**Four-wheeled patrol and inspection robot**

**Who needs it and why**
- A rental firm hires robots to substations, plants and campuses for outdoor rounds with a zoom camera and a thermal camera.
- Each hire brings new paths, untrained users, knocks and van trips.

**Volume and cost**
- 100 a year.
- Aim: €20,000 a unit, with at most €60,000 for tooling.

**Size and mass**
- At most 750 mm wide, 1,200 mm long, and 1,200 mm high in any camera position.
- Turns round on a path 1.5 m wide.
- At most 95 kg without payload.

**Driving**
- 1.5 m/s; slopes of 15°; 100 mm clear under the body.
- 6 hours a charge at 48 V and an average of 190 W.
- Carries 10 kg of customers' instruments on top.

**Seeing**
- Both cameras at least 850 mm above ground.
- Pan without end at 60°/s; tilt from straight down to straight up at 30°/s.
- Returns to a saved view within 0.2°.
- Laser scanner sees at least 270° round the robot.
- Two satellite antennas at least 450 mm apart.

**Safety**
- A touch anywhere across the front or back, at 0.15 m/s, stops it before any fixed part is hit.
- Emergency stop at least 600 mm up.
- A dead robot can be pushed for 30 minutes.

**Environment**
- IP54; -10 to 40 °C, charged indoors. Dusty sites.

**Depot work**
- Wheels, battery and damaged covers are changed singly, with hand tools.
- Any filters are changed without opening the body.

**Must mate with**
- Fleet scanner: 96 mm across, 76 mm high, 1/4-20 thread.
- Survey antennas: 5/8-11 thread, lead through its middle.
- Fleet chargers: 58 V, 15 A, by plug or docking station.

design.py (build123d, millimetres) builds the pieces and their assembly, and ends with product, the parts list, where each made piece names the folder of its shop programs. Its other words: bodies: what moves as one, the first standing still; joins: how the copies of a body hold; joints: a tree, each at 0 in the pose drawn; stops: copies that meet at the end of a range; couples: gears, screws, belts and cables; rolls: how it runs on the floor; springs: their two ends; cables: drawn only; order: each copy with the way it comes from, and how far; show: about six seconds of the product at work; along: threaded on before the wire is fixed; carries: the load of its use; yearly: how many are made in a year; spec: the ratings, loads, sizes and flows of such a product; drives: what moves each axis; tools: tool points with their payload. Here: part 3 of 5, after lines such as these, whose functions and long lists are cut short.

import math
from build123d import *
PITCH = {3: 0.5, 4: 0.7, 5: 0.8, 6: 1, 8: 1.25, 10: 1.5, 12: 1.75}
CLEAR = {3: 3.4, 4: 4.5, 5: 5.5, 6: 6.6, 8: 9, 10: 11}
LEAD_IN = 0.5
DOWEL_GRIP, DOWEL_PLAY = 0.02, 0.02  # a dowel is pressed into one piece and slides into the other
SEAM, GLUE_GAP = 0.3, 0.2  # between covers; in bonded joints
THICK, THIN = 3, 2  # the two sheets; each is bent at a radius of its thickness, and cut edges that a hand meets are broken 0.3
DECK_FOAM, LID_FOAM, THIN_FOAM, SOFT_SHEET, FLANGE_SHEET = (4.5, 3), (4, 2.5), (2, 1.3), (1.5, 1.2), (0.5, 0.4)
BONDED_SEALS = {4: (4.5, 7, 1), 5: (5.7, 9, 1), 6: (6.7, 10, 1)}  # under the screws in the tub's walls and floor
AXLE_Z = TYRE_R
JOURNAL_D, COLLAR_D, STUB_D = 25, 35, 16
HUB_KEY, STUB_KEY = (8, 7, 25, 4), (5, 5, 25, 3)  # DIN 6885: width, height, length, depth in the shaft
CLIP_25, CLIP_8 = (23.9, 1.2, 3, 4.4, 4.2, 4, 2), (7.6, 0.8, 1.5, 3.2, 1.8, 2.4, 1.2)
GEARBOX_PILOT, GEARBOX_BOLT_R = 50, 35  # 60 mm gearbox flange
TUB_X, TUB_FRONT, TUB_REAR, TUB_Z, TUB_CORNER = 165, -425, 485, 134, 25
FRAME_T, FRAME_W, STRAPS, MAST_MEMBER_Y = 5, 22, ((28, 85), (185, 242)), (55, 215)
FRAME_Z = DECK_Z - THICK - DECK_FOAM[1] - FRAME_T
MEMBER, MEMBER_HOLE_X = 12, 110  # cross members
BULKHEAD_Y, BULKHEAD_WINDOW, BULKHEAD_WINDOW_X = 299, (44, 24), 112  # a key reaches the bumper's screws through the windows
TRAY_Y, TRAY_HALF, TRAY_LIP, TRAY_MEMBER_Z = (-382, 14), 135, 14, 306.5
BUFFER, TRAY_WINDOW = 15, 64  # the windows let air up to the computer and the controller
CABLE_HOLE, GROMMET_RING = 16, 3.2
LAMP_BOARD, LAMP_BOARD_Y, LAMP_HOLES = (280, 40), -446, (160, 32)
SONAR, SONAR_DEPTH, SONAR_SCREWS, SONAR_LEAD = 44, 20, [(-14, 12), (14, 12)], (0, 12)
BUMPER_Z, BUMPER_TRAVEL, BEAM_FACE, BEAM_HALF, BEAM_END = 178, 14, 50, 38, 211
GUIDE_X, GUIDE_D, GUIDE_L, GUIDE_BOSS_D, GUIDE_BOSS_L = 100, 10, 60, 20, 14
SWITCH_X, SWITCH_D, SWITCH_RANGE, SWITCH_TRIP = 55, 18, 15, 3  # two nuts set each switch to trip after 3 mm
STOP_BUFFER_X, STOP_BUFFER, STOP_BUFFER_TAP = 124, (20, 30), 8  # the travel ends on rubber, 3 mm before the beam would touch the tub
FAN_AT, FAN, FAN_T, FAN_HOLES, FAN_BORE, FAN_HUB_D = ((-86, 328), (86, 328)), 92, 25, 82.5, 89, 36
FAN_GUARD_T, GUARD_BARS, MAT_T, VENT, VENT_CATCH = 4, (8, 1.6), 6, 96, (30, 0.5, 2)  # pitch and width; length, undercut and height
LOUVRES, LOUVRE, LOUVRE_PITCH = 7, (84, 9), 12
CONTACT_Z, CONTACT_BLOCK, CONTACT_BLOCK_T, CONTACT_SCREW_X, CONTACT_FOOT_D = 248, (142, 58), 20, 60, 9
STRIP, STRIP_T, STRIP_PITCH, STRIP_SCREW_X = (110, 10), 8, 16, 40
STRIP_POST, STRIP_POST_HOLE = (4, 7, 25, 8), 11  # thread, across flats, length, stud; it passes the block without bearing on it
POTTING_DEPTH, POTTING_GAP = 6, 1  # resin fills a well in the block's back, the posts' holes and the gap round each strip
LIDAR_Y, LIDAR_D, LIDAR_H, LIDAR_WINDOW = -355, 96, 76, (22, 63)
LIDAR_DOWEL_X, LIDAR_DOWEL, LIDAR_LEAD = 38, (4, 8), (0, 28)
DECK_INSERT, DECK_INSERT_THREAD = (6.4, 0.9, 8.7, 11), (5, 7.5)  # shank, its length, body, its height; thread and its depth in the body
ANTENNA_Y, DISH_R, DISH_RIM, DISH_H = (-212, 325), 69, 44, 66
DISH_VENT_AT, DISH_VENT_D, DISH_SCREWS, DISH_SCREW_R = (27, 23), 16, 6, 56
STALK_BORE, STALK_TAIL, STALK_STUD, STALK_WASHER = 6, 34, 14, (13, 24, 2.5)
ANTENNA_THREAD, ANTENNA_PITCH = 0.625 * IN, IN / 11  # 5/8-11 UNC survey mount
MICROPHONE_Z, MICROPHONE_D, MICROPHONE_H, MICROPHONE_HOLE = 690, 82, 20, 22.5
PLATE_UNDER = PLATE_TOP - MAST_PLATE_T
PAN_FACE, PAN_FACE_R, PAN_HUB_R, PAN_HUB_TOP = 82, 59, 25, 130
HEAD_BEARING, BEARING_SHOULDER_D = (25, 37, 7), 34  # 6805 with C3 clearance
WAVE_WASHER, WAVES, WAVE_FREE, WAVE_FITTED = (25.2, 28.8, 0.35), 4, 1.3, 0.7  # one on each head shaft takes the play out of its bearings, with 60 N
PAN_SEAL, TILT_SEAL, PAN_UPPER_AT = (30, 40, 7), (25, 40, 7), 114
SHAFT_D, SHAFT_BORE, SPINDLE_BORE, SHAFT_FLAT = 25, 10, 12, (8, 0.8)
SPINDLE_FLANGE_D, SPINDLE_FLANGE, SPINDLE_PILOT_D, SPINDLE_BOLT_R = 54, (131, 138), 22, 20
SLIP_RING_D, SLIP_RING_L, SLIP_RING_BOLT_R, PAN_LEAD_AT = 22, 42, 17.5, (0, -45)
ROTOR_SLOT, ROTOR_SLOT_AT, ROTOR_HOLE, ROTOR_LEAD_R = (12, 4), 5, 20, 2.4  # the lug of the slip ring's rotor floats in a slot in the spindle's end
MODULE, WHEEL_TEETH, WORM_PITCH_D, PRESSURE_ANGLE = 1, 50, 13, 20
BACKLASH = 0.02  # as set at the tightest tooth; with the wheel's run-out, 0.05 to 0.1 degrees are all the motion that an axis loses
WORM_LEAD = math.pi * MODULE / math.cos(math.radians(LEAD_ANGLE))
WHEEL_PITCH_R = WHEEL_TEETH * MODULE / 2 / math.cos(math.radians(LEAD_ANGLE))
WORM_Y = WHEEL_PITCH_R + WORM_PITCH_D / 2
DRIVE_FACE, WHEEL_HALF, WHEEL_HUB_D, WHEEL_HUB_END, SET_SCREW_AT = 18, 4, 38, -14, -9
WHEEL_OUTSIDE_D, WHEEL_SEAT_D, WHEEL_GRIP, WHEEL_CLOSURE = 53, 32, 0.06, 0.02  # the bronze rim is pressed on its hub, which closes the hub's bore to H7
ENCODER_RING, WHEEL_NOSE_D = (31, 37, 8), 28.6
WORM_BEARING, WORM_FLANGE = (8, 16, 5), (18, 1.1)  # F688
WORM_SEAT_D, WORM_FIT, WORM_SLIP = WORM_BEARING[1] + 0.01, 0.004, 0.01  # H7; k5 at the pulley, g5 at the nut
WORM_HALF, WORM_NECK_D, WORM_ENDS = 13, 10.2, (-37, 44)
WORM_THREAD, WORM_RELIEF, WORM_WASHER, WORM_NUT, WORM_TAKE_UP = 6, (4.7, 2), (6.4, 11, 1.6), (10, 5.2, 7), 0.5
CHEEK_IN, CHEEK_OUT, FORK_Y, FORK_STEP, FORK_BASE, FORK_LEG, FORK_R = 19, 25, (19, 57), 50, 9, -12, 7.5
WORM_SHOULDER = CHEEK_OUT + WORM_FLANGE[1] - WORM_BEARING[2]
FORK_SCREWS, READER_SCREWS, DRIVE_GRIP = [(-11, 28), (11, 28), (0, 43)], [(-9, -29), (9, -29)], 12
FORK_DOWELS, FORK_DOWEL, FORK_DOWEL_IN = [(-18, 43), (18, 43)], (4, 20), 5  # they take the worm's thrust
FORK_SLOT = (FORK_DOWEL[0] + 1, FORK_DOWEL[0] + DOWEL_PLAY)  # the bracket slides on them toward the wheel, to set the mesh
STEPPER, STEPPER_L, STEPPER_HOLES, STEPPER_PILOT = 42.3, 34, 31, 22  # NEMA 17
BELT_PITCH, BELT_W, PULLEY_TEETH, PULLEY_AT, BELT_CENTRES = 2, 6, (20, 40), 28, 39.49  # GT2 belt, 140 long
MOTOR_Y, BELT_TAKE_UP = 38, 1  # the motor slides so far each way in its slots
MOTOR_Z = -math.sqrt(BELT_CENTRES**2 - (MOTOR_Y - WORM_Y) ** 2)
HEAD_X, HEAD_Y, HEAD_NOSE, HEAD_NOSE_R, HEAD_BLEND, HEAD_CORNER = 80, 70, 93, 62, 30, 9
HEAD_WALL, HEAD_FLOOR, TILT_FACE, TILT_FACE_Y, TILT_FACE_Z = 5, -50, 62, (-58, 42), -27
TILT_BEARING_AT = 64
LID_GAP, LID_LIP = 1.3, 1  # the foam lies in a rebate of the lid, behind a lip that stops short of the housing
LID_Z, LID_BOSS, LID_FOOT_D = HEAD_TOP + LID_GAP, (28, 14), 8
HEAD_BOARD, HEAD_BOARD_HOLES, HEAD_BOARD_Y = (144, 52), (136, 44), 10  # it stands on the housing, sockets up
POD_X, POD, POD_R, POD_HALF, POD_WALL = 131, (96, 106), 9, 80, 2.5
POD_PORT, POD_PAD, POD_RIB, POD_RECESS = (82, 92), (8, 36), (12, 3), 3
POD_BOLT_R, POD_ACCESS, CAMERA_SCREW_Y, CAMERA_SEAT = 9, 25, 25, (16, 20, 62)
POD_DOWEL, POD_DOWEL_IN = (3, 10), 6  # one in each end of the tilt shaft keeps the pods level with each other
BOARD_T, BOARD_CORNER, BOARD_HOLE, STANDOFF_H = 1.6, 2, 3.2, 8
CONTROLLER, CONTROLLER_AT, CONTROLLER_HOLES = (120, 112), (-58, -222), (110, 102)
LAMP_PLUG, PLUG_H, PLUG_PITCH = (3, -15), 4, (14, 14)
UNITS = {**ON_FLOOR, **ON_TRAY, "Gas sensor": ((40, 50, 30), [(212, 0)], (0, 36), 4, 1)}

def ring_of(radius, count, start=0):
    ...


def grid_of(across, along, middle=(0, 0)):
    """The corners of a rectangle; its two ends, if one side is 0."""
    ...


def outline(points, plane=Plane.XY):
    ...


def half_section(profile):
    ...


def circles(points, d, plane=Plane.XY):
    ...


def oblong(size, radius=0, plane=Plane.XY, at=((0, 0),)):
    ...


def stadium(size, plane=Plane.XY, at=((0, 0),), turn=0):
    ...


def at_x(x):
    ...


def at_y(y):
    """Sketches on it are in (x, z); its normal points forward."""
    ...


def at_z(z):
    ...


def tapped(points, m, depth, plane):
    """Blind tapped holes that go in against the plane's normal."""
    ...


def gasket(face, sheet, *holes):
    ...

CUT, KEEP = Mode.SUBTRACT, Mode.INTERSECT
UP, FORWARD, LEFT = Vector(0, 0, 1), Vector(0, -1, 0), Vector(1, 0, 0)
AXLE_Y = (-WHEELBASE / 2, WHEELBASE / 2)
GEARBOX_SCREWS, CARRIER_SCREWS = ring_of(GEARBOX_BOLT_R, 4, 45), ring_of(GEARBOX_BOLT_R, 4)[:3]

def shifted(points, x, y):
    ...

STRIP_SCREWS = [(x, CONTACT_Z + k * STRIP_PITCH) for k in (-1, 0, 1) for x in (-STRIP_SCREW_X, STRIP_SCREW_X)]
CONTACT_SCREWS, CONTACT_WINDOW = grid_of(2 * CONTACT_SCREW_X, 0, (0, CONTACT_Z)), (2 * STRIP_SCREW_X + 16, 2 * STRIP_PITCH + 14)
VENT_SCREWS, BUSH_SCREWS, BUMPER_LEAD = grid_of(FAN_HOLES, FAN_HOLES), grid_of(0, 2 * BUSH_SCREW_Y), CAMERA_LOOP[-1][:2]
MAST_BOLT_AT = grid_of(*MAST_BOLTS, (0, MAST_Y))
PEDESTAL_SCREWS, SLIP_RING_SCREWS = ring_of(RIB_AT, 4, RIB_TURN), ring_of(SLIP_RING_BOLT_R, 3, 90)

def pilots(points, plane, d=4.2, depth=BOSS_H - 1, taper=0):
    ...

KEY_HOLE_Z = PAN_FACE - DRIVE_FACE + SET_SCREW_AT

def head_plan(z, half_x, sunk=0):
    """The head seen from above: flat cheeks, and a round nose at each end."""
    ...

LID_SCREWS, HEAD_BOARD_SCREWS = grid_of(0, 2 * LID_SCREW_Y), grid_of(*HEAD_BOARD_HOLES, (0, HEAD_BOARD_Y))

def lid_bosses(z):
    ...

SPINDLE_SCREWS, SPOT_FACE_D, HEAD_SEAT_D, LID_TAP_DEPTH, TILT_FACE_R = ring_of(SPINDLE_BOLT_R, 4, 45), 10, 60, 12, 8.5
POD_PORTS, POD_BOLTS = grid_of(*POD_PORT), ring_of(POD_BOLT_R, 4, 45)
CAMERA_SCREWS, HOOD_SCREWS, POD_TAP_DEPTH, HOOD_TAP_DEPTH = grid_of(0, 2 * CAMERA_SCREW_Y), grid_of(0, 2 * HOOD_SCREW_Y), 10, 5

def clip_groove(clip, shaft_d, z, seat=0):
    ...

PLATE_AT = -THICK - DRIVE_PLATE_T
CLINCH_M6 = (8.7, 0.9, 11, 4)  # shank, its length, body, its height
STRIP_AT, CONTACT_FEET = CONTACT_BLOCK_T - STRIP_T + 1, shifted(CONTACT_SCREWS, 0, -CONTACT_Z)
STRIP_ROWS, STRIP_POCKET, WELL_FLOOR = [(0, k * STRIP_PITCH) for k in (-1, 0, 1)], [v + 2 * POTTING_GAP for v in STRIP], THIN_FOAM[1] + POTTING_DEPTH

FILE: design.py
def potting_room():
    """The well, and the strips' pockets, which the posts' holes join to it."""
    with BuildPart() as room:
        extrude(oblong(CONTACT_WINDOW, 4, at_z(WELL_FLOOR)), -POTTING_DEPTH)
        extrude(circles(STRIP_ROWS, STRIP_POST_HOLE, at_z(WELL_FLOOR)), STRIP_AT - WELL_FLOOR)
        extrude(stadium(STRIP_POCKET, at_z(STRIP_AT), STRIP_ROWS), CONTACT_BLOCK_T - STRIP_AT)
    return room.part


def make_contact_block():
    with BuildPart() as block:
        extrude(oblong(CONTACT_BLOCK, 5, at_z(THIN_FOAM[1])), CONTACT_BLOCK_T - THIN_FOAM[1])
        chamfer(block.edges().group_by(Axis.Z)[-1], 1.5)
        extrude(circles(CONTACT_FEET, CONTACT_FOOT_D), THIN_FOAM[1])  # feet that stand on the wall, through the foam
        add(potting_room(), mode=CUT)
        extrude(circles(shifted(STRIP_SCREWS, 0, -CONTACT_Z), CLEAR[3]), STRIP_AT, mode=CUT)
        add(pilots(CONTACT_FEET, Plane.XY, depth=STRIP_AT - 1), mode=CUT)
    return block.part


def make_contact_potting():
    """Poured from behind, with the block's face on a silicone pad. It buries the strips' screws, and only the posts stand out of it."""
    head, high, _ = HEADS["ISO4762"][3]
    with BuildPart() as resin:
        add(potting_room())
        extrude(stadium(STRIP, at_z(STRIP_AT), STRIP_ROWS), STRIP_T, mode=CUT)
        extrude(circles(shifted(STRIP_SCREWS, 0, -CONTACT_Z), head, at_z(WELL_FLOOR)), -high, mode=CUT)
        with BuildSketch():
            with Locations(*STRIP_ROWS):
                RegularPolygon(STRIP_POST[1] / 2, 6, major_radius=False, rotation=30)
        extrude(amount=STRIP_AT, mode=CUT)
    return resin.part


def make_contact_gasket():
    return gasket(oblong(CONTACT_BLOCK, 5), THIN_FOAM, oblong(CONTACT_WINDOW, 4), circles(CONTACT_FEET, CONTACT_FOOT_D + SEAM))


def make_contact_strip():
    with BuildPart() as strip:
        extrude(stadium(STRIP), STRIP_T)
        extrude(circles(grid_of(2 * STRIP_SCREW_X, 0), 3), STRIP_T, mode=CUT)
        extrude(circles([(0, 0)], STRIP_POST[0]), STRIP_T, mode=CUT)
    return strip.part


def circuit_board(size, holes):
    with BuildPart() as board:
        extrude(oblong(size, BOARD_CORNER), BOARD_T)
        extrude(circles(grid_of(*holes), BOARD_HOLE), BOARD_T, mode=CUT)
    return board.part


def make_controller_board():
    return circuit_board(CONTROLLER, CONTROLLER_HOLES)


def make_head_board():
    return circuit_board(HEAD_BOARD, HEAD_BOARD_HOLES)


def make_lamp_board():
    return circuit_board(LAMP_BOARD, LAMP_HOLES)


# ==== Inside the head
PAN_WHEEL_Z, TILT_WHEEL_X = PAN_FACE - DRIVE_FACE, TILT_FACE - DRIVE_FACE
SHAFT_R, WHEEL_BORE = (SHAFT_D - 0.02) / 2, SHAFT_D + 0.01 + WHEEL_CLOSURE  # g6: both shafts slide through their bearings and their wheel by hand
SPINDLE_END, SPINDLE_TOP, PAN_UPPER_END = 1, SPINDLE_FLANGE[1] + 4, PAN_UPPER_AT + HEAD_BEARING[2]
SPINDLE_CLIP_AT = PAN_WHEEL_Z + WHEEL_HUB_END - WAVE_FITTED - CLIP_25[1]
SPINDLE_OUT = [(9, SPINDLE_END, LEAD_IN), (9, SPINDLE_CLIP_AT - 4), (SHAFT_R, SPINDLE_CLIP_AT - 4, 1), (SHAFT_R, PAN_UPPER_END), (PAN_SEAL[0] / 2 - 1, PAN_UPPER_END),
               (PAN_SEAL[0] / 2, PAN_UPPER_END + 2.5), (PAN_SEAL[0] / 2, SPINDLE_FLANGE[0]), (SPINDLE_FLANGE_D / 2, SPINDLE_FLANGE[0], LEAD_IN), (SPINDLE_FLANGE_D / 2, SPINDLE_FLANGE[1], LEAD_IN),
               ((SPINDLE_PILOT_D - 0.05) / 2, SPINDLE_FLANGE[1]), ((SPINDLE_PILOT_D - 0.05) / 2, SPINDLE_TOP, LEAD_IN)]
SPINDLE = [(SPINDLE_BORE / 2, SPINDLE_END, LEAD_IN), *SPINDLE_OUT, (SPINDLE_BORE / 2, SPINDLE_TOP, LEAD_IN)]


def set_screw_flat(plane, z):
    """A flat on a head shaft that lies along z, on the side of the plane's normal."""
    with BuildPart() as flat:
        extrude(oblong((SHAFT_D, SHAFT_FLAT[0]), 0, plane.offset(SHAFT_D / 2 - SHAFT_FLAT[1]), [(0, z)]), 2)
    return flat.part


FLAT_SIDE = Plane((0, 0, 0), x_dir=(0, -1, 0), z_dir=(-1, 0, 0))


def make_pan_spindle():
    with BuildPart() as spindle:
        revolve(half_section(SPINDLE), Axis.Z)
        add(clip_groove(CLIP_25, SHAFT_D, SPINDLE_CLIP_AT, -1), mode=CUT)
        add(set_screw_flat(FLAT_SIDE, KEY_HOLE_Z), mode=CUT)
        extrude(stadium(ROTOR_SLOT, FLAT_SIDE, [(0, ROTOR_SLOT_AT)], 90), SHAFT_R, mode=CUT)
        extrude(circles(SPINDLE_SCREWS, 5, at_z(SPINDLE_FLANGE[0])), SPINDLE_FLANGE[1] - SPINDLE_FLANGE[0], mode=CUT)
    return spindle.part


TILT_END = POD_X - POD[0] / 2 + POD_RECESS
# Wheel hub, spacer and the near bearing's inner ring are trapped between two circlips; the wave washer at the far bearing draws them home.
TILT_CLIP_AT, HUB_CLIP_AT = TILT_BEARING_AT + HEAD_BEARING[2], TILT_WHEEL_X + WHEEL_HUB_END - CLIP_25[1]
TILT_GROOVES = ((TILT_CLIP_AT, 1), (HUB_CLIP_AT, -1), (-TILT_CLIP_AT - WAVE_FITTED - CLIP_25[1], -1))
WHEEL_SPACER = (SHAFT_D + 0.1, WHEEL_NOSE_D, TILT_BEARING_AT - TILT_FACE)
POD_RING, POD_GLAND = (23, 1), 1.4  # an O-ring in the chamfer seals the pod to the shaft
TILT_SHAFT = [(SHAFT_BORE / 2, -TILT_END, LEAD_IN), (SHAFT_R, -TILT_END, POD_GLAND), (SHAFT_R, TILT_END, POD_GLAND), (SHAFT_BORE / 2, TILT_END, LEAD_IN)]
TILT_TAP_DEPTH, TILT_LEAD_D, TILT_ENDS = 8, 12, (at_z(TILT_END), Plane((0, 0, -TILT_END), x_dir=LEFT, z_dir=-UP))
TILT_DOWEL, TILT_DOWEL_DEPTH = [(-POD_BOLT_R, 0)], POD_DOWEL_IN + 1.5


def make_tilt_shaft():
    with BuildPart() as shaft:
        revolve(half_section(TILT_SHAFT), Axis.Z)
        for z, seat in TILT_GROOVES:
            add(clip_groove(CLIP_25, SHAFT_D, z, seat), mode=CUT)
        add(set_screw_flat(FLAT_SIDE, TILT_WHEEL_X + SET_SCREW_AT), mode=CUT)
        extrude(circles([(0, 0)], TILT_LEAD_D, Plane.XZ), -SHAFT_D, mode=CUT)  # the pods' cables go in here
        for end in TILT_ENDS:
            add(tapped(POD_BOLTS, 3, TILT_TAP_DEPTH, end), mode=CUT)
            extrude(circles(TILT_DOWEL, POD_DOWEL[0] - DOWEL_GRIP, end), -TILT_DOWEL_DEPTH, mode=CUT)
    return shaft.part


def make_wheel_spacer():
    return make_ring(*WHEEL_SPACER)


RING_END, WHEEL_SEAT_R = WHEEL_HALF + ENCODER_RING[2], (WHEEL_SEAT_D + WHEEL_GRIP) / 2

WHEEL_OUT = [(WHEEL_HUB_D / 2, WHEEL_HUB_END, LEAD_IN), (WHEEL_HUB_D / 2, -WHEEL_HALF), (WHEEL_SEAT_R, -WHEEL_HALF), (WHEEL_SEAT_R, WHEEL_HALF - 1),
             (ENCODER_RING[0] / 2 - 0.05, WHEEL_HALF), (ENCODER_RING[0] / 2 - 0.05, RING_END), (WHEEL_NOSE_D / 2, RING_END), (WHEEL_NOSE_D / 2, DRIVE_FACE)]
WHEEL_IN = [(WHEEL_BORE / 2, DRIVE_FACE, LEAD_IN), (WHEEL_BORE / 2, WHEEL_HUB_END, LEAD_IN)]


def make_worm_wheel_hub():
    with BuildPart() as hub:
        revolve(half_section(WHEEL_OUT + WHEEL_IN), Axis.Z)
        extrude(circles([(0, SET_SCREW_AT)], 5, Plane.XZ), -WHEEL_HUB_D, mode=CUT)
    return hub.part


def tooth_gap(z):
    """The gap between two teeth at height z: all that the worm's thread sweeps as it rolls past, with backlash and clearance."""
    reach, slope = WORM_PITCH_D / 2 + 1.25 * MODULE, math.tan(math.radians(PRESSURE_ANGLE))

    def flank(r, side):
        def swept(turn):
            near = WORM_Y - r * math.cos(turn)
            thread = side * (WORM_LEAD / 4 + BACKLASH / 2 - (math.hypot(near, z) - WORM_PITCH_D / 2) * slope) + WORM_LEAD * math.atan2(z, near) / 2 / math.pi
            return side * (turn - (r * math.sin(turn) - thread) / WHEEL_PITCH_R)

        span = math.acos(min(1, root / r))
        where = side * max(swept(span * k / 50) for k in range(-50, 51))
        return Vector(r * math.cos(where), r * math.sin(where), z)

    root, tip = WORM_Y - math.sqrt(reach**2 - z**2), WHEEL_OUTSIDE_D / 2 + 0.1
    left, right = ([flank(root + (tip - root) * share, side) for share in (0, 0.15, 0.4, 0.7, 1)] for side in (1, -1))
    return Face(Wire([Edge.make_spline(left), Edge.make_line(left[-1], right[-1]), Edge.make_spline(right[::-1]), Edge.make_line(right[0], left[0])]))


def make_worm_wheel():
    """Its throat wraps the worm, so that the flanks touch along a line."""
    with BuildPart() as gap:
        loft([tooth_gap(k * (WHEEL_HALF + 0.1) / 2) for k in range(-2, 3)])
    with BuildPart() as wheel:
        revolve(half_section([(WHEEL_SEAT_D / 2, -WHEEL_HALF, LEAD_IN), (WHEEL_OUTSIDE_D / 2, -WHEEL_HALF), (WHEEL_OUTSIDE_D / 2, WHEEL_HALF), (WHEEL_SEAT_D / 2, WHEEL_HALF)]), Axis.Z)
        revolve(circles([(WORM_Y, 0)], WORM_PITCH_D - 2 * MODULE, Plane.XZ), Axis.Z, mode=CUT)
        with PolarLocations(0, WHEEL_TEETH, 180 / WHEEL_TEETH):
            add(gap.part, mode=CUT)
    return wheel.part


WORM_TIP_R, WORM_ROOT_R, WORM_JOURNAL_R = WORM_PITCH_D / 2 + MODULE, WORM_PITCH_D / 2 - 1.25 * MODULE, (WORM_BEARING[0] + WORM_FIT) / 2
WORM_ROOT_W = WORM_LEAD / 2 - 2.5 * MODULE * math.tan(math.radians(PRESSURE_ANGLE))
WORM_CLIP_AT, WORM_FLAT, PULLEY_HUB = WORM_SHOULDER + WORM_BEARING[2], 3.5, 7
WORM_SLIP_R, WORM_SEAT = (WORM_BEARING[0] - WORM_SLIP) / 2, (WORM_TAKE_UP - WORM_CLIP_AT, WORM_TAKE_UP - WORM_SHOULDER)  # the journal at the nut
WORM_THREAD_AT = WORM_SEAT[0] - WORM_RELIEF[1]


def worm_profile(stock=0):
    """With stock, the journals as they leave the lathe."""
    journal, slip, thread, relief = WORM_JOURNAL_R + stock, WORM_SLIP_R + stock, WORM_THREAD / 2, WORM_RELIEF[0] / 2
    return [(0, WORM_ENDS[0]), (thread, WORM_ENDS[0], 0.7), (thread, WORM_THREAD_AT), (relief, WORM_THREAD_AT), (relief, WORM_SEAT[0]),
            (slip, WORM_SEAT[0], 0.3 + stock), (slip, WORM_SEAT[1]), (WORM_NECK_D / 2, WORM_SEAT[1]), (WORM_NECK_D / 2, -WORM_HALF),
            (WORM_TIP_R, -WORM_HALF, 2), (WORM_TIP_R, WORM_HALF, 2), (WORM_NECK_D / 2, WORM_HALF), (WORM_NECK_D / 2, WORM_SHOULDER),
            (journal, WORM_SHOULDER), (journal, WORM_ENDS[1], LEAD_IN + stock), (0, WORM_ENDS[1])]


def make_worm():
    over, turns = WORM_TIP_R + 0.2, math.ceil(WORM_HALF / WORM_LEAD)
    mouth = WORM_ROOT_W / 2 + (over - WORM_ROOT_R) * math.tan(math.radians(PRESSURE_ANGLE))
    with BuildPart() as groove:
        section = outline([(WORM_ROOT_R, -WORM_ROOT_W / 2), (over, -mouth), (over, mouth), (WORM_ROOT_R, WORM_ROOT_W / 2)], Plane.XZ)
        sweep(section, Edge.make_helix(WORM_LEAD, WORM_LEAD, WORM_ROOT_R), is_frenet=True)
    with BuildPart() as worm:
        revolve(half_section(worm_profile()), Axis.Z, clean=False)
        for k in range(-turns, turns):
            add(Pos(0, 0, k * WORM_LEAD) * groove.part, clean=False, mode=CUT)
        add(clip_groove(CLIP_8, WORM_BEARING[0], WORM_CLIP_AT, 1), clean=False, mode=CUT)
        extrude(oblong((10, 2 * (WORM_ENDS[1] - PULLEY_AT)), 0, at_x(WORM_FLAT), [(0, WORM_ENDS[1])]), 2, clean=False, mode=CUT)
    return worm.part


FORK_END = MOTOR_Z - STEPPER / 2
FORK_LINE = [(CHEEK_OUT, DRIVE_FACE), (-CHEEK_OUT, DRIVE_FACE), (-CHEEK_OUT, FORK_LEG), (-CHEEK_IN, FORK_LEG), (-CHEEK_IN, FORK_BASE, FORK_R),
             (CHEEK_IN, FORK_BASE, FORK_R), (CHEEK_IN, FORK_END), (CHEEK_OUT, FORK_END)]
MOTOR_SCREWS, MOTOR_SEAT_D, FORK_NOTCH = grid_of(STEPPER_HOLES, STEPPER_HOLES, (MOTOR_Y, MOTOR_Z)), STEPPER_PILOT + 2 * BELT_TAKE_UP + 0.2, FORK_LEG - 2
MOTOR_SLOT = (CLEAR[3] + 2 * BELT_TAKE_UP, CLEAR[3])


def make_worm_bracket():
    with BuildPart() as bracket:
        extrude(outline(FORK_LINE, at_y(FORK_Y[0])), FORK_Y[1] - FORK_Y[0], dir=-FORWARD)
        extrude(outline([(FORK_STEP, FORK_NOTCH), (FORK_Y[1], FORK_NOTCH), (FORK_Y[1], DRIVE_FACE), (FORK_STEP, DRIVE_FACE)], Plane.YZ), CHEEK_OUT, both=True, mode=CUT)
        extrude(circles([(WORM_Y, 0)], WORM_SEAT_D, Plane.YZ), CHEEK_OUT, both=True, mode=CUT)
        extrude(circles([(MOTOR_Y, MOTOR_Z)], MOTOR_SEAT_D, Plane.YZ), CHEEK_OUT, mode=CUT)
        extrude(stadium(MOTOR_SLOT, Plane.YZ, MOTOR_SCREWS, 90), CHEEK_OUT, mode=CUT)
        extrude(circles(FORK_SCREWS, 4, at_z(DRIVE_FACE)), FORK_BASE - DRIVE_FACE - 1, mode=CUT)
        extrude(stadium(FORK_SLOT, at_z(DRIVE_FACE), FORK_DOWELS, 90), -FORK_DOWEL_IN - 1, mode=CUT)
    return bracket.part


def make_lid_gasket():
    with BuildSketch() as window:
        add(head_plan(0, HEAD_X, HEAD_WALL))
        add(lid_bosses(0), mode=CUT)
    return gasket(head_plan(0, HEAD_X, LID_LIP), LID_FOAM, window.sketch, circles(LID_SCREWS, LID_FOOT_D + SEAM))


def make_pod_gasket():
    with BuildSketch() as window:
        RectangleRounded(POD[0] - 2 * POD_WALL - 2, POD[1] - 2 * POD_WALL - 2, 2)
        add(circles(POD_PORTS, 11), mode=CUT)
    return gasket(oblong(POD, POD_R), SOFT_SHEET, window.sketch, circles(POD_PORTS, CLEAR[3]))


def make_camera_seat():
    wide, high, long = CAMERA_SEAT
    with BuildPart() as seat:
        Box(wide, long, high)
        extrude(circles(CAMERA_SCREWS, CLEAR[3]), high, both=True, mode=CUT)
    return seat.part


# ==== Bought: fasteners, bearings and seals
HEADS = {"ISO4762": {3: (5.5, 3, 2.5), 4: (7, 4, 3), 5: (8.5, 5, 4), 6: (10, 6, 5), 8: (13, 8, 6)},
         "ISO7380": {3: (5.7, 1.65, 2), 4: (7.6, 2.2, 2.5), 6: (10.5, 3.3, 4), 10: (17.5, 5.5, 6), 6.35: (11.1, 3.4, 4)},
         "ISO10642": {4: (8.96, 2.48, 2.5), 5: (11.2, 3.1, 3)}, "ISO4026": {5: (5, 0, 2.5), 6: (6, 0, 3)},
         "TAPPING": {2.9: (5.5, 2.4, 2), 4.2: (8, 3.5, 3), 4.8: (9.1, 4, 3)}}  # diameter, height, key


def make_screw(standard, d, length):
    across, high, key = HEADS[standard][d]
    tip = [(0.3, -length), (d / 2, 0.8 * d - length)] if standard == "TAPPING" else [(d / 2, -length, 0.12 * d)]
    head = {"ISO4762": [(d / 2, 0), (across / 2, 0), (across / 2, high, 0.08 * d)], "ISO10642": [(d / 2, -high), (across / 2, 0)], "ISO4026": [(d / 2, 0)]}.get(
        standard, [(d / 2, 0), (across / 2, 0), (across / 2, 0.2 * high), (0.42 * across, 0.65 * high), (0.28 * across, high)])
    top = head[-1][1]
    with BuildPart() as screw:
        revolve(half_section([(0, -length), *tip, *head, (0, top)]), Axis.Z)
        with BuildSketch(at_z(top)):
            RegularPolygon(key / 2, 6, major_radius=False)
        extrude(amount=-0.4 * d, mode=CUT)
    return screw.part


def make_ring(bore, outside, width, edge=0):
    """A plain ring on z = 0: a washer, a ring magnet, a window or an inner race."""
    with BuildPart() as ring:
        inner = [(bore / 2, width, edge), (bore / 2, 0, edge)] if edge else [(bore / 2, width), (bore / 2, 0)]
        revolve(half_section([(outside / 2, 0), (outside / 2, width), *inner]), Axis.Z)
    return ring.part


def make_o_ring(size):
    with BuildPart() as ring:
        Torus(sum(size) / 2, size[1] / 2)
    return ring.part


def make_dowel(size):
    d, length = size
    return make_turned([(0, 0), (d / 2, 0, d / 10), (d / 2, length, d / 10), (0, length)])


def race_d(size):
    return size[0] + 0.32 * (size[1] - size[0])


def make_inner_race(size):
    return make_ring(size[0], race_d(size), size[2], min(0.6, size[0] / 30))


def make_outer_race(size, flange=None):
    """The outer ring with the balls and shields, which lie a little below its faces."""
    (bore, outside, width), sunk = size, 0.3
    shield, land = race_d(size) / 2 + 0.1, outside / 2 - 0.13 * (outside - bore)
    rim = [(outside / 2, width - flange[1]), (flange[0] / 2, width - flange[1]), (flange[0] / 2, width)] if flange else [(outside / 2, width, 0.5)]
    with BuildPart() as race:
        revolve(half_section([(shield, sunk), (land, sunk), (land, 0), (outside / 2, 0, 0.5), *rim, (land, width), (land, width - sunk), (shield, width - sunk)]), Axis.Z)
    return race.part


def make_shaft_seal(size):
    """The air side lies on z = 0."""
    r, room, w = size[0] / 2, (size[1] - size[0]) / 2, size[2]
    case = [(0.93, 0), (1, 0.1), (1, 0.9), (0.93, 1), (0.76, 1), (0.72, 0.95), (0.72, 0.28)]
    lip = [(0.3, 0.28), (0.25, 0.42), (0.3, 0.56), (0.3, 0.76), (0.36, 0.8), (0.36, 0.88), (0.3, 0.95), (0.23, 0.95), (0, 0.72), (0.205, 0.28), (0.22, 0)]
    with BuildPart() as seal:
        revolve(half_section([*[(r + a * room, b * w) for a, b in case], *[(r + a * w, b * w) for a, b in lip]]), Axis.Z)
    return seal.part


def make_circlip(clip):
    groove, thick, back, lug, gap, wide, hole = clip
    inner, across = groove / 2, (gap + wide) / 2
    with BuildPart() as ring:
        with BuildSketch() as flat:
            with Locations((0, 0.2 * back)):
                Circle(inner + 0.8 * back)
            with Locations(*grid_of(2 * across, 0, (0, -0.6 * inner))):
                Rectangle(wide, inner + lug, align=(Align.CENTER, Align.MAX))
            Circle(inner + lug, mode=KEEP)
            Circle(inner, mode=CUT)
            Rectangle(gap, inner + 2 * lug, align=(Align.CENTER, Align.MAX), mode=CUT)
            fillet(flat.vertices(), 0.15 * back)
            add(circles(grid_of(2 * across, 0, (0, -math.sqrt((inner + lug - hole) ** 2 - across**2))), hole), mode=CUT)
        extrude(amount=thick)
    return ring.part


def make_key(size):
    with BuildPart() as key:
        extrude(stadium((size[2], size[0])), size[1])
        chamfer(key.edges().group_by(Axis.Z)[0] + key.edges().group_by(Axis.Z)[-1], 0.3)
    return key.part


def make_turned(profile):
    """A round bought part, by its profile."""
    with BuildPart() as part:
        revolve(half_section(profile), Axis.Z)
    return part.part


def make_round_nut(thread, across, thick):
    with BuildPart() as nut:
        add(make_ring(thread, across, thick))
        extrude(oblong((3, 2), at=grid_of(across, 0)), thick, mode=CUT)
    return nut.part


def make_nut(thread, across, high):
    with BuildPart() as nut:
        with BuildSketch():
            RegularPolygon(across / 2, 6, major_radius=False)
            Circle(thread / 2, mode=CUT)
        extrude(amount=high)
    return nut.part


def make_worm_nut():
    """A nylon-insert lock nut."""
    across, hexagon, high = WORM_NUT
    flat, corner = across / 2, across / math.sqrt(3) + 0.1
    with BuildPart() as nut:
        add(make_nut(WORM_THREAD, across, high))
        revolve(half_section([(0, 0), (flat - 0.1, 0), (corner, 0.7), (corner, hexagon - 0.7), (flat - 0.1, hexagon), (flat - 0.3, hexagon), (flat - 0.3, high, 0.7), (0, high)]), Axis.Z, mode=KEEP)
    return nut.part


def make_wave_washer():
    """Drawn at its free height, sunk evenly into the two faces that it presses apart."""
    (bore, outside, thick), count = WAVE_WASHER, 8 * WAVES
    rise = [(WAVE_FITTED - thick + (WAVE_FREE - thick) * math.cos(2 * math.pi * WAVES * k / count)) / 2 for k in range(count)]
    rims = [Edge.make_spline([Vector(x, y, z) for (x, y), z in zip(ring_of(d / 2, count), rise)], periodic=True) for d in (bore, outside)]
    with BuildPart() as washer:
        add(Solid.extrude(Face.make_surface_from_curves(*rims), UP * thick))
    return washer.part


def make_hexagon_post(size):
    """Male-female standoff: its hexagon stands on z = 0, with flats across x."""
    m, across, length, stud = size
    neck, undercut = m / 2 - 0.65 * PITCH[m], 1.5 * PITCH[m]
    with BuildPart() as post:
        extrude(circles([(0, 0)], 1.18 * across), length)
        chamfer(post.edges().filter_by(GeomType.CIRCLE), 0.08 * across)  # turned ends, which cut the hexagon's corners
        with BuildSketch():
            RegularPolygon(across / 2, 6, major_radius=False, rotation=30)
        extrude(amount=length, mode=Mode.INTERSECT)
        revolve(half_section([(0, 0), (neck, 0), (neck, -undercut), (m / 2, -undercut), (m / 2, -stud, 0.6 * PITCH[m]), (0, -stud)]), Axis.Z)
        extrude(circles([(0, 0)], m, at_z(length)), -2 * m, mode=CUT)
    return post.part


LUG, LUG_BARREL, LUG_END, LOCK_WASHER = (4.3, 8.5, 0.8), (4, 4.8), 11.8, (4.1, 7.6, 0.9)


def make_lug():
    """Ring terminal: its wire leaves along x."""
    (hole, outside, thick), (barrel, length) = LUG, LUG_BARREL
    with BuildPart() as lug:
        extrude(circles([(0, 0)], outside), thick)
        extrude(oblong((LUG_END - length + 0.6, 0.85 * barrel), at=[((LUG_END - length + 0.6) / 2, 0)]), thick)
        extrude(circles([(0, barrel / 2)], barrel, at_x(LUG_END)), -length)
        extrude(circles([(0, 0)], hole), thick, mode=CUT)
    return lug.part


def make_shoulder_screw():
    with BuildPart() as screw:
        revolve(half_section([(0, -13), (4, -13, 0.8), (4, -2.8), (3.1, -2.8), (3.1, 0), (GUIDE_D / 2, 0), (GUIDE_D / 2, GUIDE_L), (8, GUIDE_L), (8, GUIDE_L + 7, 0.6), (0, GUIDE_L + 7)]), Axis.Z)
        with BuildSketch(at_z(GUIDE_L + 7)):
            RegularPolygon(2.5, 6, major_radius=False)
        extrude(amount=-4.2, mode=CUT)
    return screw.part


# ==== Bought: drives
GEAR_FRAME, GEAR_AXIS, GEAR_BACK, GEAR_SLEEVE_D, GEAR_SLEEVE_END, GEAR_TAP_DEPTH = 60, -48, -78, 28, -50, 13
GEAR_END, PLANET_CARRIER_D, PLANET_CARRIER = 90, 40, (-18, -26)
MOTOR_END, BRAKE_END, ENCODER_END, MOTOR_PLUG = 80, 110, 126, (42, 66)  # along the motor, from its flange
STEPPER_ROTOR_D, STEPPER_ROTOR = 22, (-9, -25)


def make_gearbox():
    """Right-angle planetary gearbox: its flange lies on z = 0, its input points along x."""
    with BuildPart() as gearbox:
        extrude(oblong((GEAR_FRAME, GEAR_FRAME), 3), -GEAR_TAP_DEPTH - 3)
        extrude(circles([(0, 0)], GEARBOX_PILOT - 0.04), 5)
        extrude(circles([(0, 0)], GEAR_FRAME - 2), GEAR_AXIS)
        extrude(oblong((GEAR_FRAME, GEAR_FRAME), 8, at_z(GEAR_BACK)), GEAR_FRAME - 2)
        extrude(circles([(0, GEAR_AXIS)], GEAR_FRAME - 4, Plane.YZ), GEAR_END)
        extrude(oblong((GEAR_FRAME, GEAR_FRAME), 5, at_x(GEAR_END), [(0, GEAR_AXIS)]), -15)
        extrude(circles([(0, 0)], GEAR_SLEEVE_D + 0.1, at_z(5)), GEAR_SLEEVE_END - 5, mode=CUT)
        extrude(circles([(0, 0)], PLANET_CARRIER_D + 1, at_z(PLANET_CARRIER[0])), PLANET_CARRIER[1] - PLANET_CARRIER[0], mode=CUT)
        extrude(circles(GEARBOX_SCREWS, 5), -GEAR_TAP_DEPTH, mode=CUT)
    return gearbox.part


def make_gearbox_output():
    keyway = STUB_D / 2 + STUB_KEY[1] - STUB_KEY[3] + 0.3
    r, carrier, (front, back) = GEAR_SLEEVE_D / 2, PLANET_CARRIER_D / 2, PLANET_CARRIER
    with BuildPart() as sleeve:
        revolve(half_section([(0, GEAR_SLEEVE_END), (r, GEAR_SLEEVE_END), (r, back), (carrier, back), (carrier, front), (r, front), (r, 6),
                              (STUB_D / 2, 6, 0.8), (STUB_D / 2, -38), (0, -38)]), Axis.Z)
        extrude(oblong((keyway, STUB_KEY[0]), 0, at_z(6), [(keyway / 2, 0)]), -42, mode=CUT)
    return sleeve.part


def make_wheel_motor():
    """Servo motor with its brake and encoder: its flange lies on z = 0."""
    with BuildPart() as motor:
        extrude(oblong((GEAR_FRAME, GEAR_FRAME)), MOTOR_END)
        chamfer(motor.edges().filter_by(Axis.Z), 9)
        extrude(circles([(0, 0)], GEAR_FRAME - 4, at_z(MOTOR_END)), BRAKE_END - MOTOR_END)
        extrude(circles([(0, 0)], GEAR_FRAME - 12, at_z(BRAKE_END)), ENCODER_END - BRAKE_END)
        extrude(circles([(0, MOTOR_PLUG[1])], 18, Plane.YZ), MOTOR_PLUG[0])  # one plug for power, brake and encoder
    return motor.part


def make_stepper():
    with BuildPart() as motor:
        extrude(oblong((STEPPER, STEPPER)), -STEPPER_L)
        chamfer(motor.edges().filter_by(Axis.Z), 4.5)
        extrude(circles([(0, 0)], STEPPER_PILOT), 2)
        extrude(oblong((14, 6), 1, at_z(-STEPPER_L)), -PLUG_H)
        extrude(circles([(0, 0)], 5.1, at_z(2)), -STEPPER_L, mode=CUT)
        extrude(circles([(0, 0)], STEPPER_ROTOR_D + 0.5, at_z(STEPPER_ROTOR[0])), STEPPER_ROTOR[1] - STEPPER_ROTOR[0], mode=CUT)
        extrude(circles(grid_of(STEPPER_HOLES, STEPPER_HOLES), 3), -4.5, mode=CUT)
    return motor.part


def make_stepper_shaft():
    with BuildPart() as shaft:
        revolve(half_section([(0, 3 - STEPPER_L), (2.5, 3 - STEPPER_L), (2.5, 24, 0.3), (0, 24)]), Axis.Z)
        extrude(circles([(0, 0)], STEPPER_ROTOR_D, at_z(STEPPER_ROTOR[0])), STEPPER_ROTOR[1] - STEPPER_ROTOR[0])
        extrude(oblong((5, 15), 0, at_x(2), [(0, 16.5)]), 1, mode=CUT)
    return shaft.part


PULLEYS = {20: (5, 16, 16, 3, 2), 40: (8, 18, 28, 4, WORM_FLAT)}  # by teeth: bore, hub, flanges, set screw, the flat that it bears on


def pulley_r(teeth):
    return teeth * BELT_PITCH / 2 / math.pi - 0.254


def make_pulley(teeth):
    bore, hub, flange, screw, _ = PULLEYS[teeth]
    face, r = PULLEY_HUB + 1, pulley_r(teeth)
    with BuildPart() as pulley:
        revolve(half_section([(bore / 2, 0), (hub / 2, 0), (hub / 2, PULLEY_HUB), (flange / 2 + 0.01, PULLEY_HUB), (flange / 2 + 0.01, face), (r, face), (r, face + 7),
                              (flange / 2, face + 7), (flange / 2, face + 8), (bore / 2, face + 8)]), Axis.Z)
        extrude(circles(ring_of(r - 0.15, teeth), 1.2, at_z(face)), 7, mode=CUT)
        extrude(circles([(0, PULLEY_HUB / 2)], screw, Plane.YZ), hub, mode=CUT)
    return pulley.part


def make_pulley_screw(teeth):
    _, hub, _, screw, flat = PULLEYS[teeth]
    with BuildPart() as grub:
        extrude(circles([(0, PULLEY_HUB / 2)], screw, at_x(flat)), hub / 2 - 1 - flat)
    return grub.part


def belt_loop(more):
    (small, large), far = (pulley_r(teeth) + more for teeth in PULLEY_TEETH), BELT_CENTRES
    lean = (large - small) / far
    x, y = lean, math.sqrt(1 - lean**2)
    with BuildSketch() as loop:
        with BuildLine():
            ThreePointArc((large * x, large * y), (-large, 0), (large * x, -large * y))
            Line((large * x, -large * y), (far + small * x, -small * y))
            ThreePointArc((far + small * x, -small * y), (far + small, 0), (far + small * x, small * y))
            Line((far + small * x, small * y), (large * x, large * y))
        make_face()
    return loop.sketch


def make_belt():
    """The large pulley is at the origin; the teeth are left off."""
    with BuildPart() as belt:
        extrude(belt_loop(0.63), BELT_W / 2, both=True)
        extrude(belt_loop(0), BELT_W, both=True, mode=CUT)
    return belt.part


READER_W, READER_H, READER_END, READER_TAP_DEPTH = 26, 12, -34, 9


def make_encoder_reader():
    with BuildPart() as reader:
        extrude(oblong((READER_W, 17), 2, at_z(DRIVE_FACE), [(0, READER_END + 8.5)]), -READER_H)
        extrude(circles([(0, 0)], ENCODER_RING[1] + 1, at_z(DRIVE_FACE)), -READER_H, mode=CUT)
        extrude(circles(READER_SCREWS, 3, at_z(DRIVE_FACE)), -READER_TAP_DEPTH, mode=CUT)
    return reader.part


def make_slip_ring():
    """Capsule slip ring: its flange lies under z = 0."""
    with BuildPart() as stator:
        revolve(half_section([(0, -SLIP_RING_L), (SLIP_RING_D / 2, -SLIP_RING_L, 1), (SLIP_RING_D / 2, -2.4), (22.25, -2.4), (22.25, 0), (5, 0), (5, -20), (0, -20)]), Axis.Z)
        extrude(circles(SLIP_RING_SCREWS, CLEAR[4]), -3, mode=CUT)
    return stator.part


SLIP_ROTOR, ROTOR_LUG = [(4, -20), (4.95, -20), (4.95, 16, LEAD_IN), (4, 16)], (8, 3.9)


def make_slip_ring_rotor():
    """It stands 1 mm clear in the spindle's bore. Its flat lug lies 2 mm short of the slot's end, and passes the hole in the mast's plate."""
    with BuildPart() as rotor:
        revolve(half_section(SLIP_ROTOR), Axis.Z)
        extrude(stadium(ROTOR_LUG, FLAT_SIDE.offset(4.2), [(0, ROTOR_SLOT_AT - PLATE_UNDER)], 90), 4.6)
    return rotor.part


# ==== Bought: sensors and electrics
BATTERY_PLUG_Z = 130


def plug_spots(piece):
    """In rows along the rear edge of a unit's top."""
    (wide, deep, _), *_, plugs = UNITS[piece]
    across = math.ceil(plugs / math.ceil(plugs * PLUG_PITCH[0] / wide))
    return [((k % across + 0.5 - across / 2) * wide / across, deep / 2 - 9 - k // across * PLUG_PITCH[1]) for k in range(plugs)]


def make_unit(piece, fins=0):
    """A cased unit that stands on z = 0, with tapped holes underneath."""
    (wide, deep, high), _, spacing, m, _ = UNITS[piece]
    with BuildPart() as unit:
        extrude(oblong((wide, deep), 3), high)
        if fins:
            extrude(oblong((wide / fins / 2, deep - 20), 0, at_z(high), [((k + 0.5 - fins / 2) * (wide - 8) / fins, -10) for k in range(fins)]), -8, mode=CUT)
        if piece == "Battery":  # a sunk handle, and the plugs on its rear face
            extrude(oblong((80, 110), 10, at_z(high)), -22, mode=CUT)
            extrude(oblong((18, 110), 0, at_z(high)), -8)
            extrude(oblong((24, 14), 2, at_y(deep / 2), [(x, BATTERY_PLUG_Z) for x, _ in plug_spots(piece)]), -PLUG_H)
        else:
            extrude(oblong((PLUG_PITCH[0] - 3, 9), 1, at_z(high), plug_spots(piece)), PLUG_H)
        extrude(circles(grid_of(*spacing), m), 2 * m + 2, mode=CUT)
    return unit.part


def make_sonar():
    with BuildPart() as sonar:
        extrude(oblong((SONAR, SONAR), 4), SONAR_DEPTH)
        chamfer(sonar.edges().group_by(Axis.Z)[-1], 1.5)
        extrude(circles([(0, 0)], 18, at_z(SONAR_DEPTH)), -2, mode=CUT)
        extrude(circles([(0, 0)], 11, at_z(SONAR_DEPTH - 2)), 1.5)
        extrude(circles(SONAR_SCREWS, 3), 8, mode=CUT)
    return sonar.part


LIDAR_RECESS = 3  # round its lead


def make_lidar_base():
    with BuildPart() as base:
        revolve(half_section([(0, 0), (LIDAR_D / 2, 0, 1), (LIDAR_D / 2, LIDAR_WINDOW[0]), (0, LIDAR_WINDOW[0])]), Axis.Z)
        extrude(circles([(0, 0)], 0.25 * IN), 12, mode=CUT)  # 1/4-20 UNC tripod thread
        extrude(circles(grid_of(2 * LIDAR_DOWEL_X, 0), LIDAR_DOWEL[0] + 0.1), LIDAR_DOWEL[1] - 2, mode=CUT)
        extrude(circles([LIDAR_LEAD], CABLE_HOLE + 8), LIDAR_RECESS, mode=CUT)
    return base.part


LIDAR_GLASS = [(0, LIDAR_WINDOW[0]), (LIDAR_D / 2 - 0.5, LIDAR_WINDOW[0]), (LIDAR_D / 2 - 0.5, LIDAR_WINDOW[1]), (0, LIDAR_WINDOW[1])]
LIDAR_CAP = [(0, LIDAR_WINDOW[1]), (LIDAR_D / 2, LIDAR_WINDOW[1]), (LIDAR_D / 2, LIDAR_H, 1.5), (0, LIDAR_H + 1)]


ANTENNA_OUTLET, ANTENNA_OUTLET_D = STALK_STUD - 6, 5  # its own lead leaves down the middle of the mount; the MCX plug, 5 across, passes the stalk


def make_antenna():
    outlet, floor = ANTENNA_OUTLET_D / 2, STALK_STUD + 2
    vent = Plane((DISH_VENT_AT[0], 0, DISH_VENT_AT[1]), z_dir=(1, 0, -1))
    with BuildPart() as antenna:
        with BuildSketch(Plane.XZ):
            with BuildLine():
                Polyline((0, DISH_H), (0, ANTENNA_OUTLET), (outlet, ANTENNA_OUTLET), (outlet, floor), (ANTENNA_THREAD / 2, floor), (ANTENNA_THREAD / 2, 0), (11, 0))
                ThreePointArc((11, 0), (28, 24), (DISH_R - 9, DISH_RIM - 8))
                ThreePointArc((DISH_R - 9, DISH_RIM - 8), (DISH_R, DISH_RIM), (DISH_R - 7, DISH_RIM + 8))
                TangentArc((0, DISH_H), (DISH_R - 7, DISH_RIM + 8), tangent=(1, 0))
            make_face()
        revolve(axis=Axis.Z)
        extrude(circles([(0, 0)], DISH_VENT_D, vent), 4, both=True, mode=CUT)  # the recess of its breather
        extrude(circles(ring_of(DISH_SCREW_R, DISH_SCREWS, 20), 5), DISH_RIM - 5, mode=CUT)  # the wells of the radome's screws
    return antenna.part


def make_microphone():
    with BuildPart() as disc:
        revolve(half_section([(0, -12), (11, -12), (11, 0), (MICROPHONE_D / 2, 0), (MICROPHONE_D / 2, MICROPHONE_H - 6), (MICROPHONE_D / 2 - 1.5, MICROPHONE_H - 6),
                              (MICROPHONE_D / 2 - 1.5, MICROPHONE_H), (0, MICROPHONE_H + 1)]), Axis.Z)
        fillet(disc.edges().filter_by(GeomType.CIRCLE).group_by(Axis.Z)[-1], 4)
    return disc.part


# Panel parts: the panel's face is z = 0. The sealing washer that each is sold with is not drawn
BUMPER_CAMERA = [(0, -22), (11, -22), (11, 0), (25, 0), (25, 7, 1), (22, 7), (22, 14, 1), (18.5, 14), (18.5, 23, 2), (0, 23)]
SWITCH_TIP = BEAM_FACE - THICK - SWITCH_RANGE - SWITCH_TRIP
PROXIMITY_SWITCH = [(0, -24), (SWITCH_D / 2, -24, 1), (SWITCH_D / 2, SWITCH_TIP, 0.5), (0, SWITCH_TIP)]
STOP_BUTTON = [(0, -47), (10, -47), (10, -13), (11, -13), (11, 0), (14.75, 0), (14.75, 11, 1), (9, 11), (9, 20), (20, 20, 1.5), (20, 31), (17, 36), (11, 39), (0, 39)]
RESET_BUTTON = [(0, -32), (10, -32), (10, -14), (11, -14), (11, 0), (12.5, 0), (12.5, 2, 1), (9, 2), (9, 1.5), (0, 1.5)]
CHARGE_SOCKET = [(0, -24), (9, -24), (9, -12), (11, -12), (11, 0), (15, 0), (15, 3), (13, 3), (13, 18, 2), (0, 18)]
SERVICE_SOCKET = [(0, -14), (8, -14), (8, 0), (12, 0), (12, 4), (10.5, 4), (10.5, 7), (12, 7), (12, 22, 1), (8, 22), (8, 10), (0, 10)]
HOLE_PLUG = [(0, 1.2), (15, 1.2), (15, 0), (POD_ACCESS / 2 + 0.3, 0), (POD_ACCESS / 2 + 0.3, -POD_WALL), (14, -POD_WALL), (12, -5), (10.5, -5), (10.5, 0), (0, 0)]
RUBBER_MOUNT = [(0, -10), (2, -10), (2, 0), (7.5, 0), (7.5, BUFFER), (2, BUFFER), (2, BUFFER - 5), (0, BUFFER - 5)]
RUBBER_STOP = [(0, STOP_BUFFER_TAP), (3, STOP_BUFFER_TAP), (3, 0), (STOP_BUFFER[0] / 2, 0), (STOP_BUFFER[0] / 2, STOP_BUFFER[1], 1), (0, STOP_BUFFER[1])]
CLINCH_NUT = [(3, -CLINCH_M6[1]), (CLINCH_M6[0] / 2, -CLINCH_M6[1]), (CLINCH_M6[0] / 2, 0), (CLINCH_M6[2] / 2, 0), (CLINCH_M6[2] / 2, CLINCH_M6[3]), (3, CLINCH_M6[3])]
RADIO_ANTENNA = [(0, 0), (24, 0), (24, 14, 4), (0, 14)]
CLOSED_NUT = [(DECK_INSERT_THREAD[0] / 2, -DECK_INSERT[1]), (DECK_INSERT[0] / 2, -DECK_INSERT[1]), (DECK_INSERT[0] / 2, 0), (DECK_INSERT[2] / 2, 0),
              (DECK_INSERT[2] / 2, DECK_INSERT[3]), (0, DECK_INSERT[3]), (0, DECK_INSERT_THREAD[1]), (DECK_INSERT_THREAD[0] / 2, DECK_INSERT_THREAD[1])]


def make_cable_bush(hole, length):
    """Its bead snaps out behind the wall."""
    out, bore = hole / 2, hole / 2 - 1
    return make_turned([(bore, 1, 0.3), (out + 1, 1), (out + 1, 0), (out, 0), (out, -length), (out + 0.4, -length), (out - 0.1, -length - 0.5), (bore, -length - 0.5)])


NOSE_CORES, SIDE_CORES, PAIR_CORES, CAMERA_CORES = (ring_of(GROMMET_RING, *ring) for ring in ((3, 270), (3, 90), (2, 0), (2, 90)))
GROMMETS = {"Bumper grommet": (THIN, list(zip(CAMERA_CORES, (4, 3)))), "Nose grommet": (THIN, list(zip(NOSE_CORES, (3, 1.8, 1.8)))),
            "Side grommet": (THICK, [(core, 3) for core in SIDE_CORES]), "Lidar grommet": (THICK, list(zip(PAIR_CORES, (4, 3))))}  # panel; place and size of each cable


def make_grommet(piece):
    """Its membrane is pierced for each cable, and drawn as stretched round it."""
    (panel, cables), r = GROMMETS[piece], CABLE_HOLE / 2
    with BuildPart() as grommet:
        revolve(half_section([(0, 2), (r + 2.5, 2, 0.8), (r + 2.5, 0), (r + 0.3, 0), (r + 0.3, -panel), (r + 1.5, -panel), (r - 0.5, -panel - 2), (r - 2, -panel - 2), (r - 2, 0), (0, 0)]), Axis.Z)
        for place, d in cables:
            extrude(circles([place], d), 2, mode=CUT)
    return grommet.part


def make_isolator():
    with BuildPart() as switch:
        revolve(half_section([(0, -55), (10, -55), (10, -14), (11, -14), (11, 0), (19, 0), (19, 6, 1), (14, 6), (14, 12), (0, 12)]), Axis.Z)
        extrude(oblong((10, 38), 4, at_z(12)), 14)
    return switch.part


def make_release_switch():
    """Its key is drawn out."""
    with BuildPart() as switch:
        revolve(half_section([(0, -42), (10, -42), (10, -14), (11, -14), (11, 0), (15, 0), (15, 9, 1), (9.5, 9), (9.5, 10), (0, 10)]), Axis.Z)
        extrude(oblong((2, 8), 0, at_z(10)), -8, mode=CUT)
    return switch.part


def make_fan():
    blade = (FAN_BORE - FAN_HUB_D) / 2 + 2
    with BuildPart() as fan:
        extrude(oblong((FAN, FAN), 4), FAN_T)
        extrude(circles([(0, 0)], FAN_BORE), FAN_T, mode=CUT)
        extrude(circles([(0, 0)], FAN_HUB_D), FAN_T - 2)
        with PolarLocations(0, 7):
            add(Pos(FAN_HUB_D / 2 - 1.5, 0, FAN_T / 2) * Rot(35, 0, 0) * Solid.make_box(blade, 1.2, 16, Plane((0, -0.6, -8))))
        extrude(circles(VENT_SCREWS, 4.3), FAN_T, mode=CUT)
    return fan.part


def make_fan_guard():
    """It stays screwed on while the mat is changed; the cover catches under two of its edges."""
    (pitch, bar), (length, undercut, high) = GUARD_BARS, VENT_CATCH
    with BuildPart() as guard:
        extrude(oblong((FAN, FAN), 4), FAN_GUARD_T)
        extrude(circles([(0, 0)], FAN_BORE), FAN_GUARD_T, mode=CUT)
        extrude(oblong((bar, FAN - 1), 0, at_z(FAN_GUARD_T), [(k * pitch, 0) for k in range(-5, 6)]), -THIN)
        extrude(oblong((2 * (undercut + 0.2), length + 2), at=grid_of(FAN, 0)), high, mode=CUT)
        extrude(circles(VENT_SCREWS, CLEAR[5]), FAN_GUARD_T, mode=CUT)
    return guard.part


def make_filter_mat():
    with BuildPart() as mat:
        extrude(oblong((FAN, FAN), 4), MAT_T)
        extrude(oblong((12, 12), at=VENT_SCREWS), MAT_T, mode=CUT)
    return mat.part


def make_vent_cover():
    """Its louvres fall outward at 45 degrees."""
    (length, undercut, high), room, deep = VENT_CATCH, FAN + SEAM, LOUVRE[1]
    back, edge = FAN_GUARD_T + MAT_T, FAN / 2 - undercut
    slots = [(0, (k - (LOUVRES - 1) / 2) * LOUVRE_PITCH + deep / 2) for k in range(LOUVRES)]
    barb = [(room / 2, SEAM), (edge, high - 0.5), (edge, high - 0.3), (FAN / 2, high), (room / 2, high)]
    with BuildPart() as cover:
        extrude(oblong((VENT, VENT), 6, at_z(SEAM)), back + deep - SEAM)
        extrude(oblong((room, room), 4), back, mode=CUT)
        extrude(oblong(LOUVRE, 0, at_z(back), slots), deep * math.sqrt(2), dir=(0, -1, 1), mode=CUT)
        for side in (1, -1):
            extrude(outline([(side * x, z) for x, z in barb], Plane.XZ), length / 2, both=True)
    return cover.part

CAMERA_W, CAMERA_BASE, CAMERA_TAP_DEPTH = 50, CAMERA_SEAT[1] + POD_WALL - POD[1] / 2, 9


def make_camera(length, lens_d, lens_end):
    """A block camera about its lens axis; it looks forward."""
    with BuildPart() as camera:
        extrude(oblong((CAMERA_W, -2 * CAMERA_BASE), 4, Plane.XZ), length / 2, both=True)
        extrude(circles([(0, 0)], lens_d, Plane.XZ), lens_end)
        extrude(circles([(0, 0)], lens_d - 8, at_y(-lens_end)), -3, mode=CUT)
        extrude(circles(CAMERA_SCREWS, 3, at_z(CAMERA_BASE)), CAMERA_TAP_DEPTH, mode=CUT)
    return camera.part


# ==== Where each copy goes, which body carries it, and the order of assembly
AT, BODIES, JOINS, ORDER = {}, {"chassis": []}, [], []
HOME, OVER = Location(), Rot(180, 0, 0)


def copy(piece, place=HOME, body="chassis"):
    AT.setdefault(piece, []).append(place)
    BODIES.setdefault(body, []).append(name := f"{piece}-{len(AT[piece])}")
    return name


def toward(place, way=UP):
    return [round(v, 6) for v in (place * Pos(*way)).position - place.position]


def spot(place, x=0, y=0, z=0):
    return [round(v, 3) for v in (place * Pos(x, y, z)).position]


def on(place, points, z=0, turn=HOME):
    return [place * Pos(x, y, z) * turn for x, y in points]


def fit(steps, piece, places, body="chassis", travel=40, way=UP, join=None, **words):
    """Copies of one piece go in together, each along its own z unless a way is given; join: (to what, how)."""
    places = places if isinstance(places, list) else [places]
    names = [copy(piece, place, body) for place in places]
    steps.append({"put": names, **(words or {"from": toward(places[0], way), "travel": travel})})
    JOINS.extend([name, *join] for name in names if join)
    return names[0]


def fit_sealed(steps, screw, m, places, **words):
    """Screws that pass the tub's skin, each with a bonded seal under its head."""
    fit(steps, f"Bonded seal {m}", places, **words)
    fit(steps, screw, [place * Pos(0, 0, BONDED_SEALS[m][2]) for place in places], **words)


def squeezed(sheet):
    """A gasket is drawn as cut, sunk evenly into the two faces that squeeze it."""
    return Pos(0, 0, (sheet[1] - sheet[0]) / 2)


def from_above(*moves):
    """The way of a piece that is lowered into the tub, told from its place outward."""
    return {"path": [*[list(move) for move in moves], [0, 0, 300]]}


def fit_unit(steps, parts, place, travel=40, way=UP, **words):
    """The parts of one bought unit, as (piece, body) or (piece, body, own place)."""
    names = [copy(piece, own[0] if own else place, body) for piece, body, *own in parts]
    steps.append({"put": names, **(words or {"from": toward(place, way), "travel": travel})})
    return names


def fit_group(steps, name, inner, way=None, travel=0, **words):
    steps += [{"group": name, "steps": inner}, {"put": ["@" + name], **(words or {"from": list(way), "travel": travel})}]


def fit_bearing(steps, kind, place, housing, shaft_body, fixed_body="chassis", travel=40, way=UP):
    """The outer ring is pressed into the housing, if one is named."""
    outer, inner = fit_unit(steps, [(f"Bearing {kind} outer ring", fixed_body), (f"Bearing {kind} inner ring", shaft_body)], place, travel, way)
    JOINS.extend([[outer, housing, "press"]] if housing else [])
    return inner


# The tub is TIG-welded in a jig, whose plugs hold each drive plate in line with its hole in the side.
CORNERS = {f"{end} {hand} wheel": (side, y) for end, y in (("rear", AXLE_Y[1]), ("front", AXLE_Y[0])) for hand, side in (("left", 1), ("right", -1))}
STATION = {name: Plane((side * TUB_X, y, AXLE_Z), x_dir=(0, side, 0), z_dir=(side, 0, 0)).location for name, (side, y) in CORNERS.items()}
belly = fit(ORDER, "Belly", HOME)
sides = [fit(ORDER, name, HOME, travel=60, way=LEFT * side, join=(belly, "weld")) for name, side in (("Left side", 1), ("Right side", -1))]
plates = [fit(ORDER, "Drive plate", STATION[wheel] * Pos(0, 0, PLATE_AT), way=-UP, join=(sides[side < 0], "weld")) for wheel, (side, _) in CORNERS.items()]
JOINS += [[plate, belly, "weld"] for plate in plates]
for turn, pair in ((180, plates[:2]), (0, plates[2:])):
    bulkhead = fit(ORDER, "Axle bulkhead", Rot(0, 0, turn) * at_y(-BULKHEAD_Y).location, travel=100, way=(0, 1, 0), join=(belly, "weld"))
    JOINS += [[bulkhead, plate, "weld"] for plate in pair]
members = [fit(ORDER, "Cross member", Pos(0, y, z), travel=200) for places, z in ((TRAY_Y, TRAY_MEMBER_Z), (MAST_MEMBER_Y, FRAME_Z - MEMBER / 2)) for y in places]
JOINS += [[member, side, "weld"] for member in members for side in sides]
unit = []
frame = fit(unit, "Top frame", Pos(0, 0, FRAME_Z), join=(belly, "weld"))
JOINS += [[frame, other, "weld"] for other in sides + members[-2:]]
fit(unit, "Mast nut", on(Pos(0, 0, FRAME_Z), MAST_BOLT_AT, 0, OVER), travel=15, join=(frame, "press"))
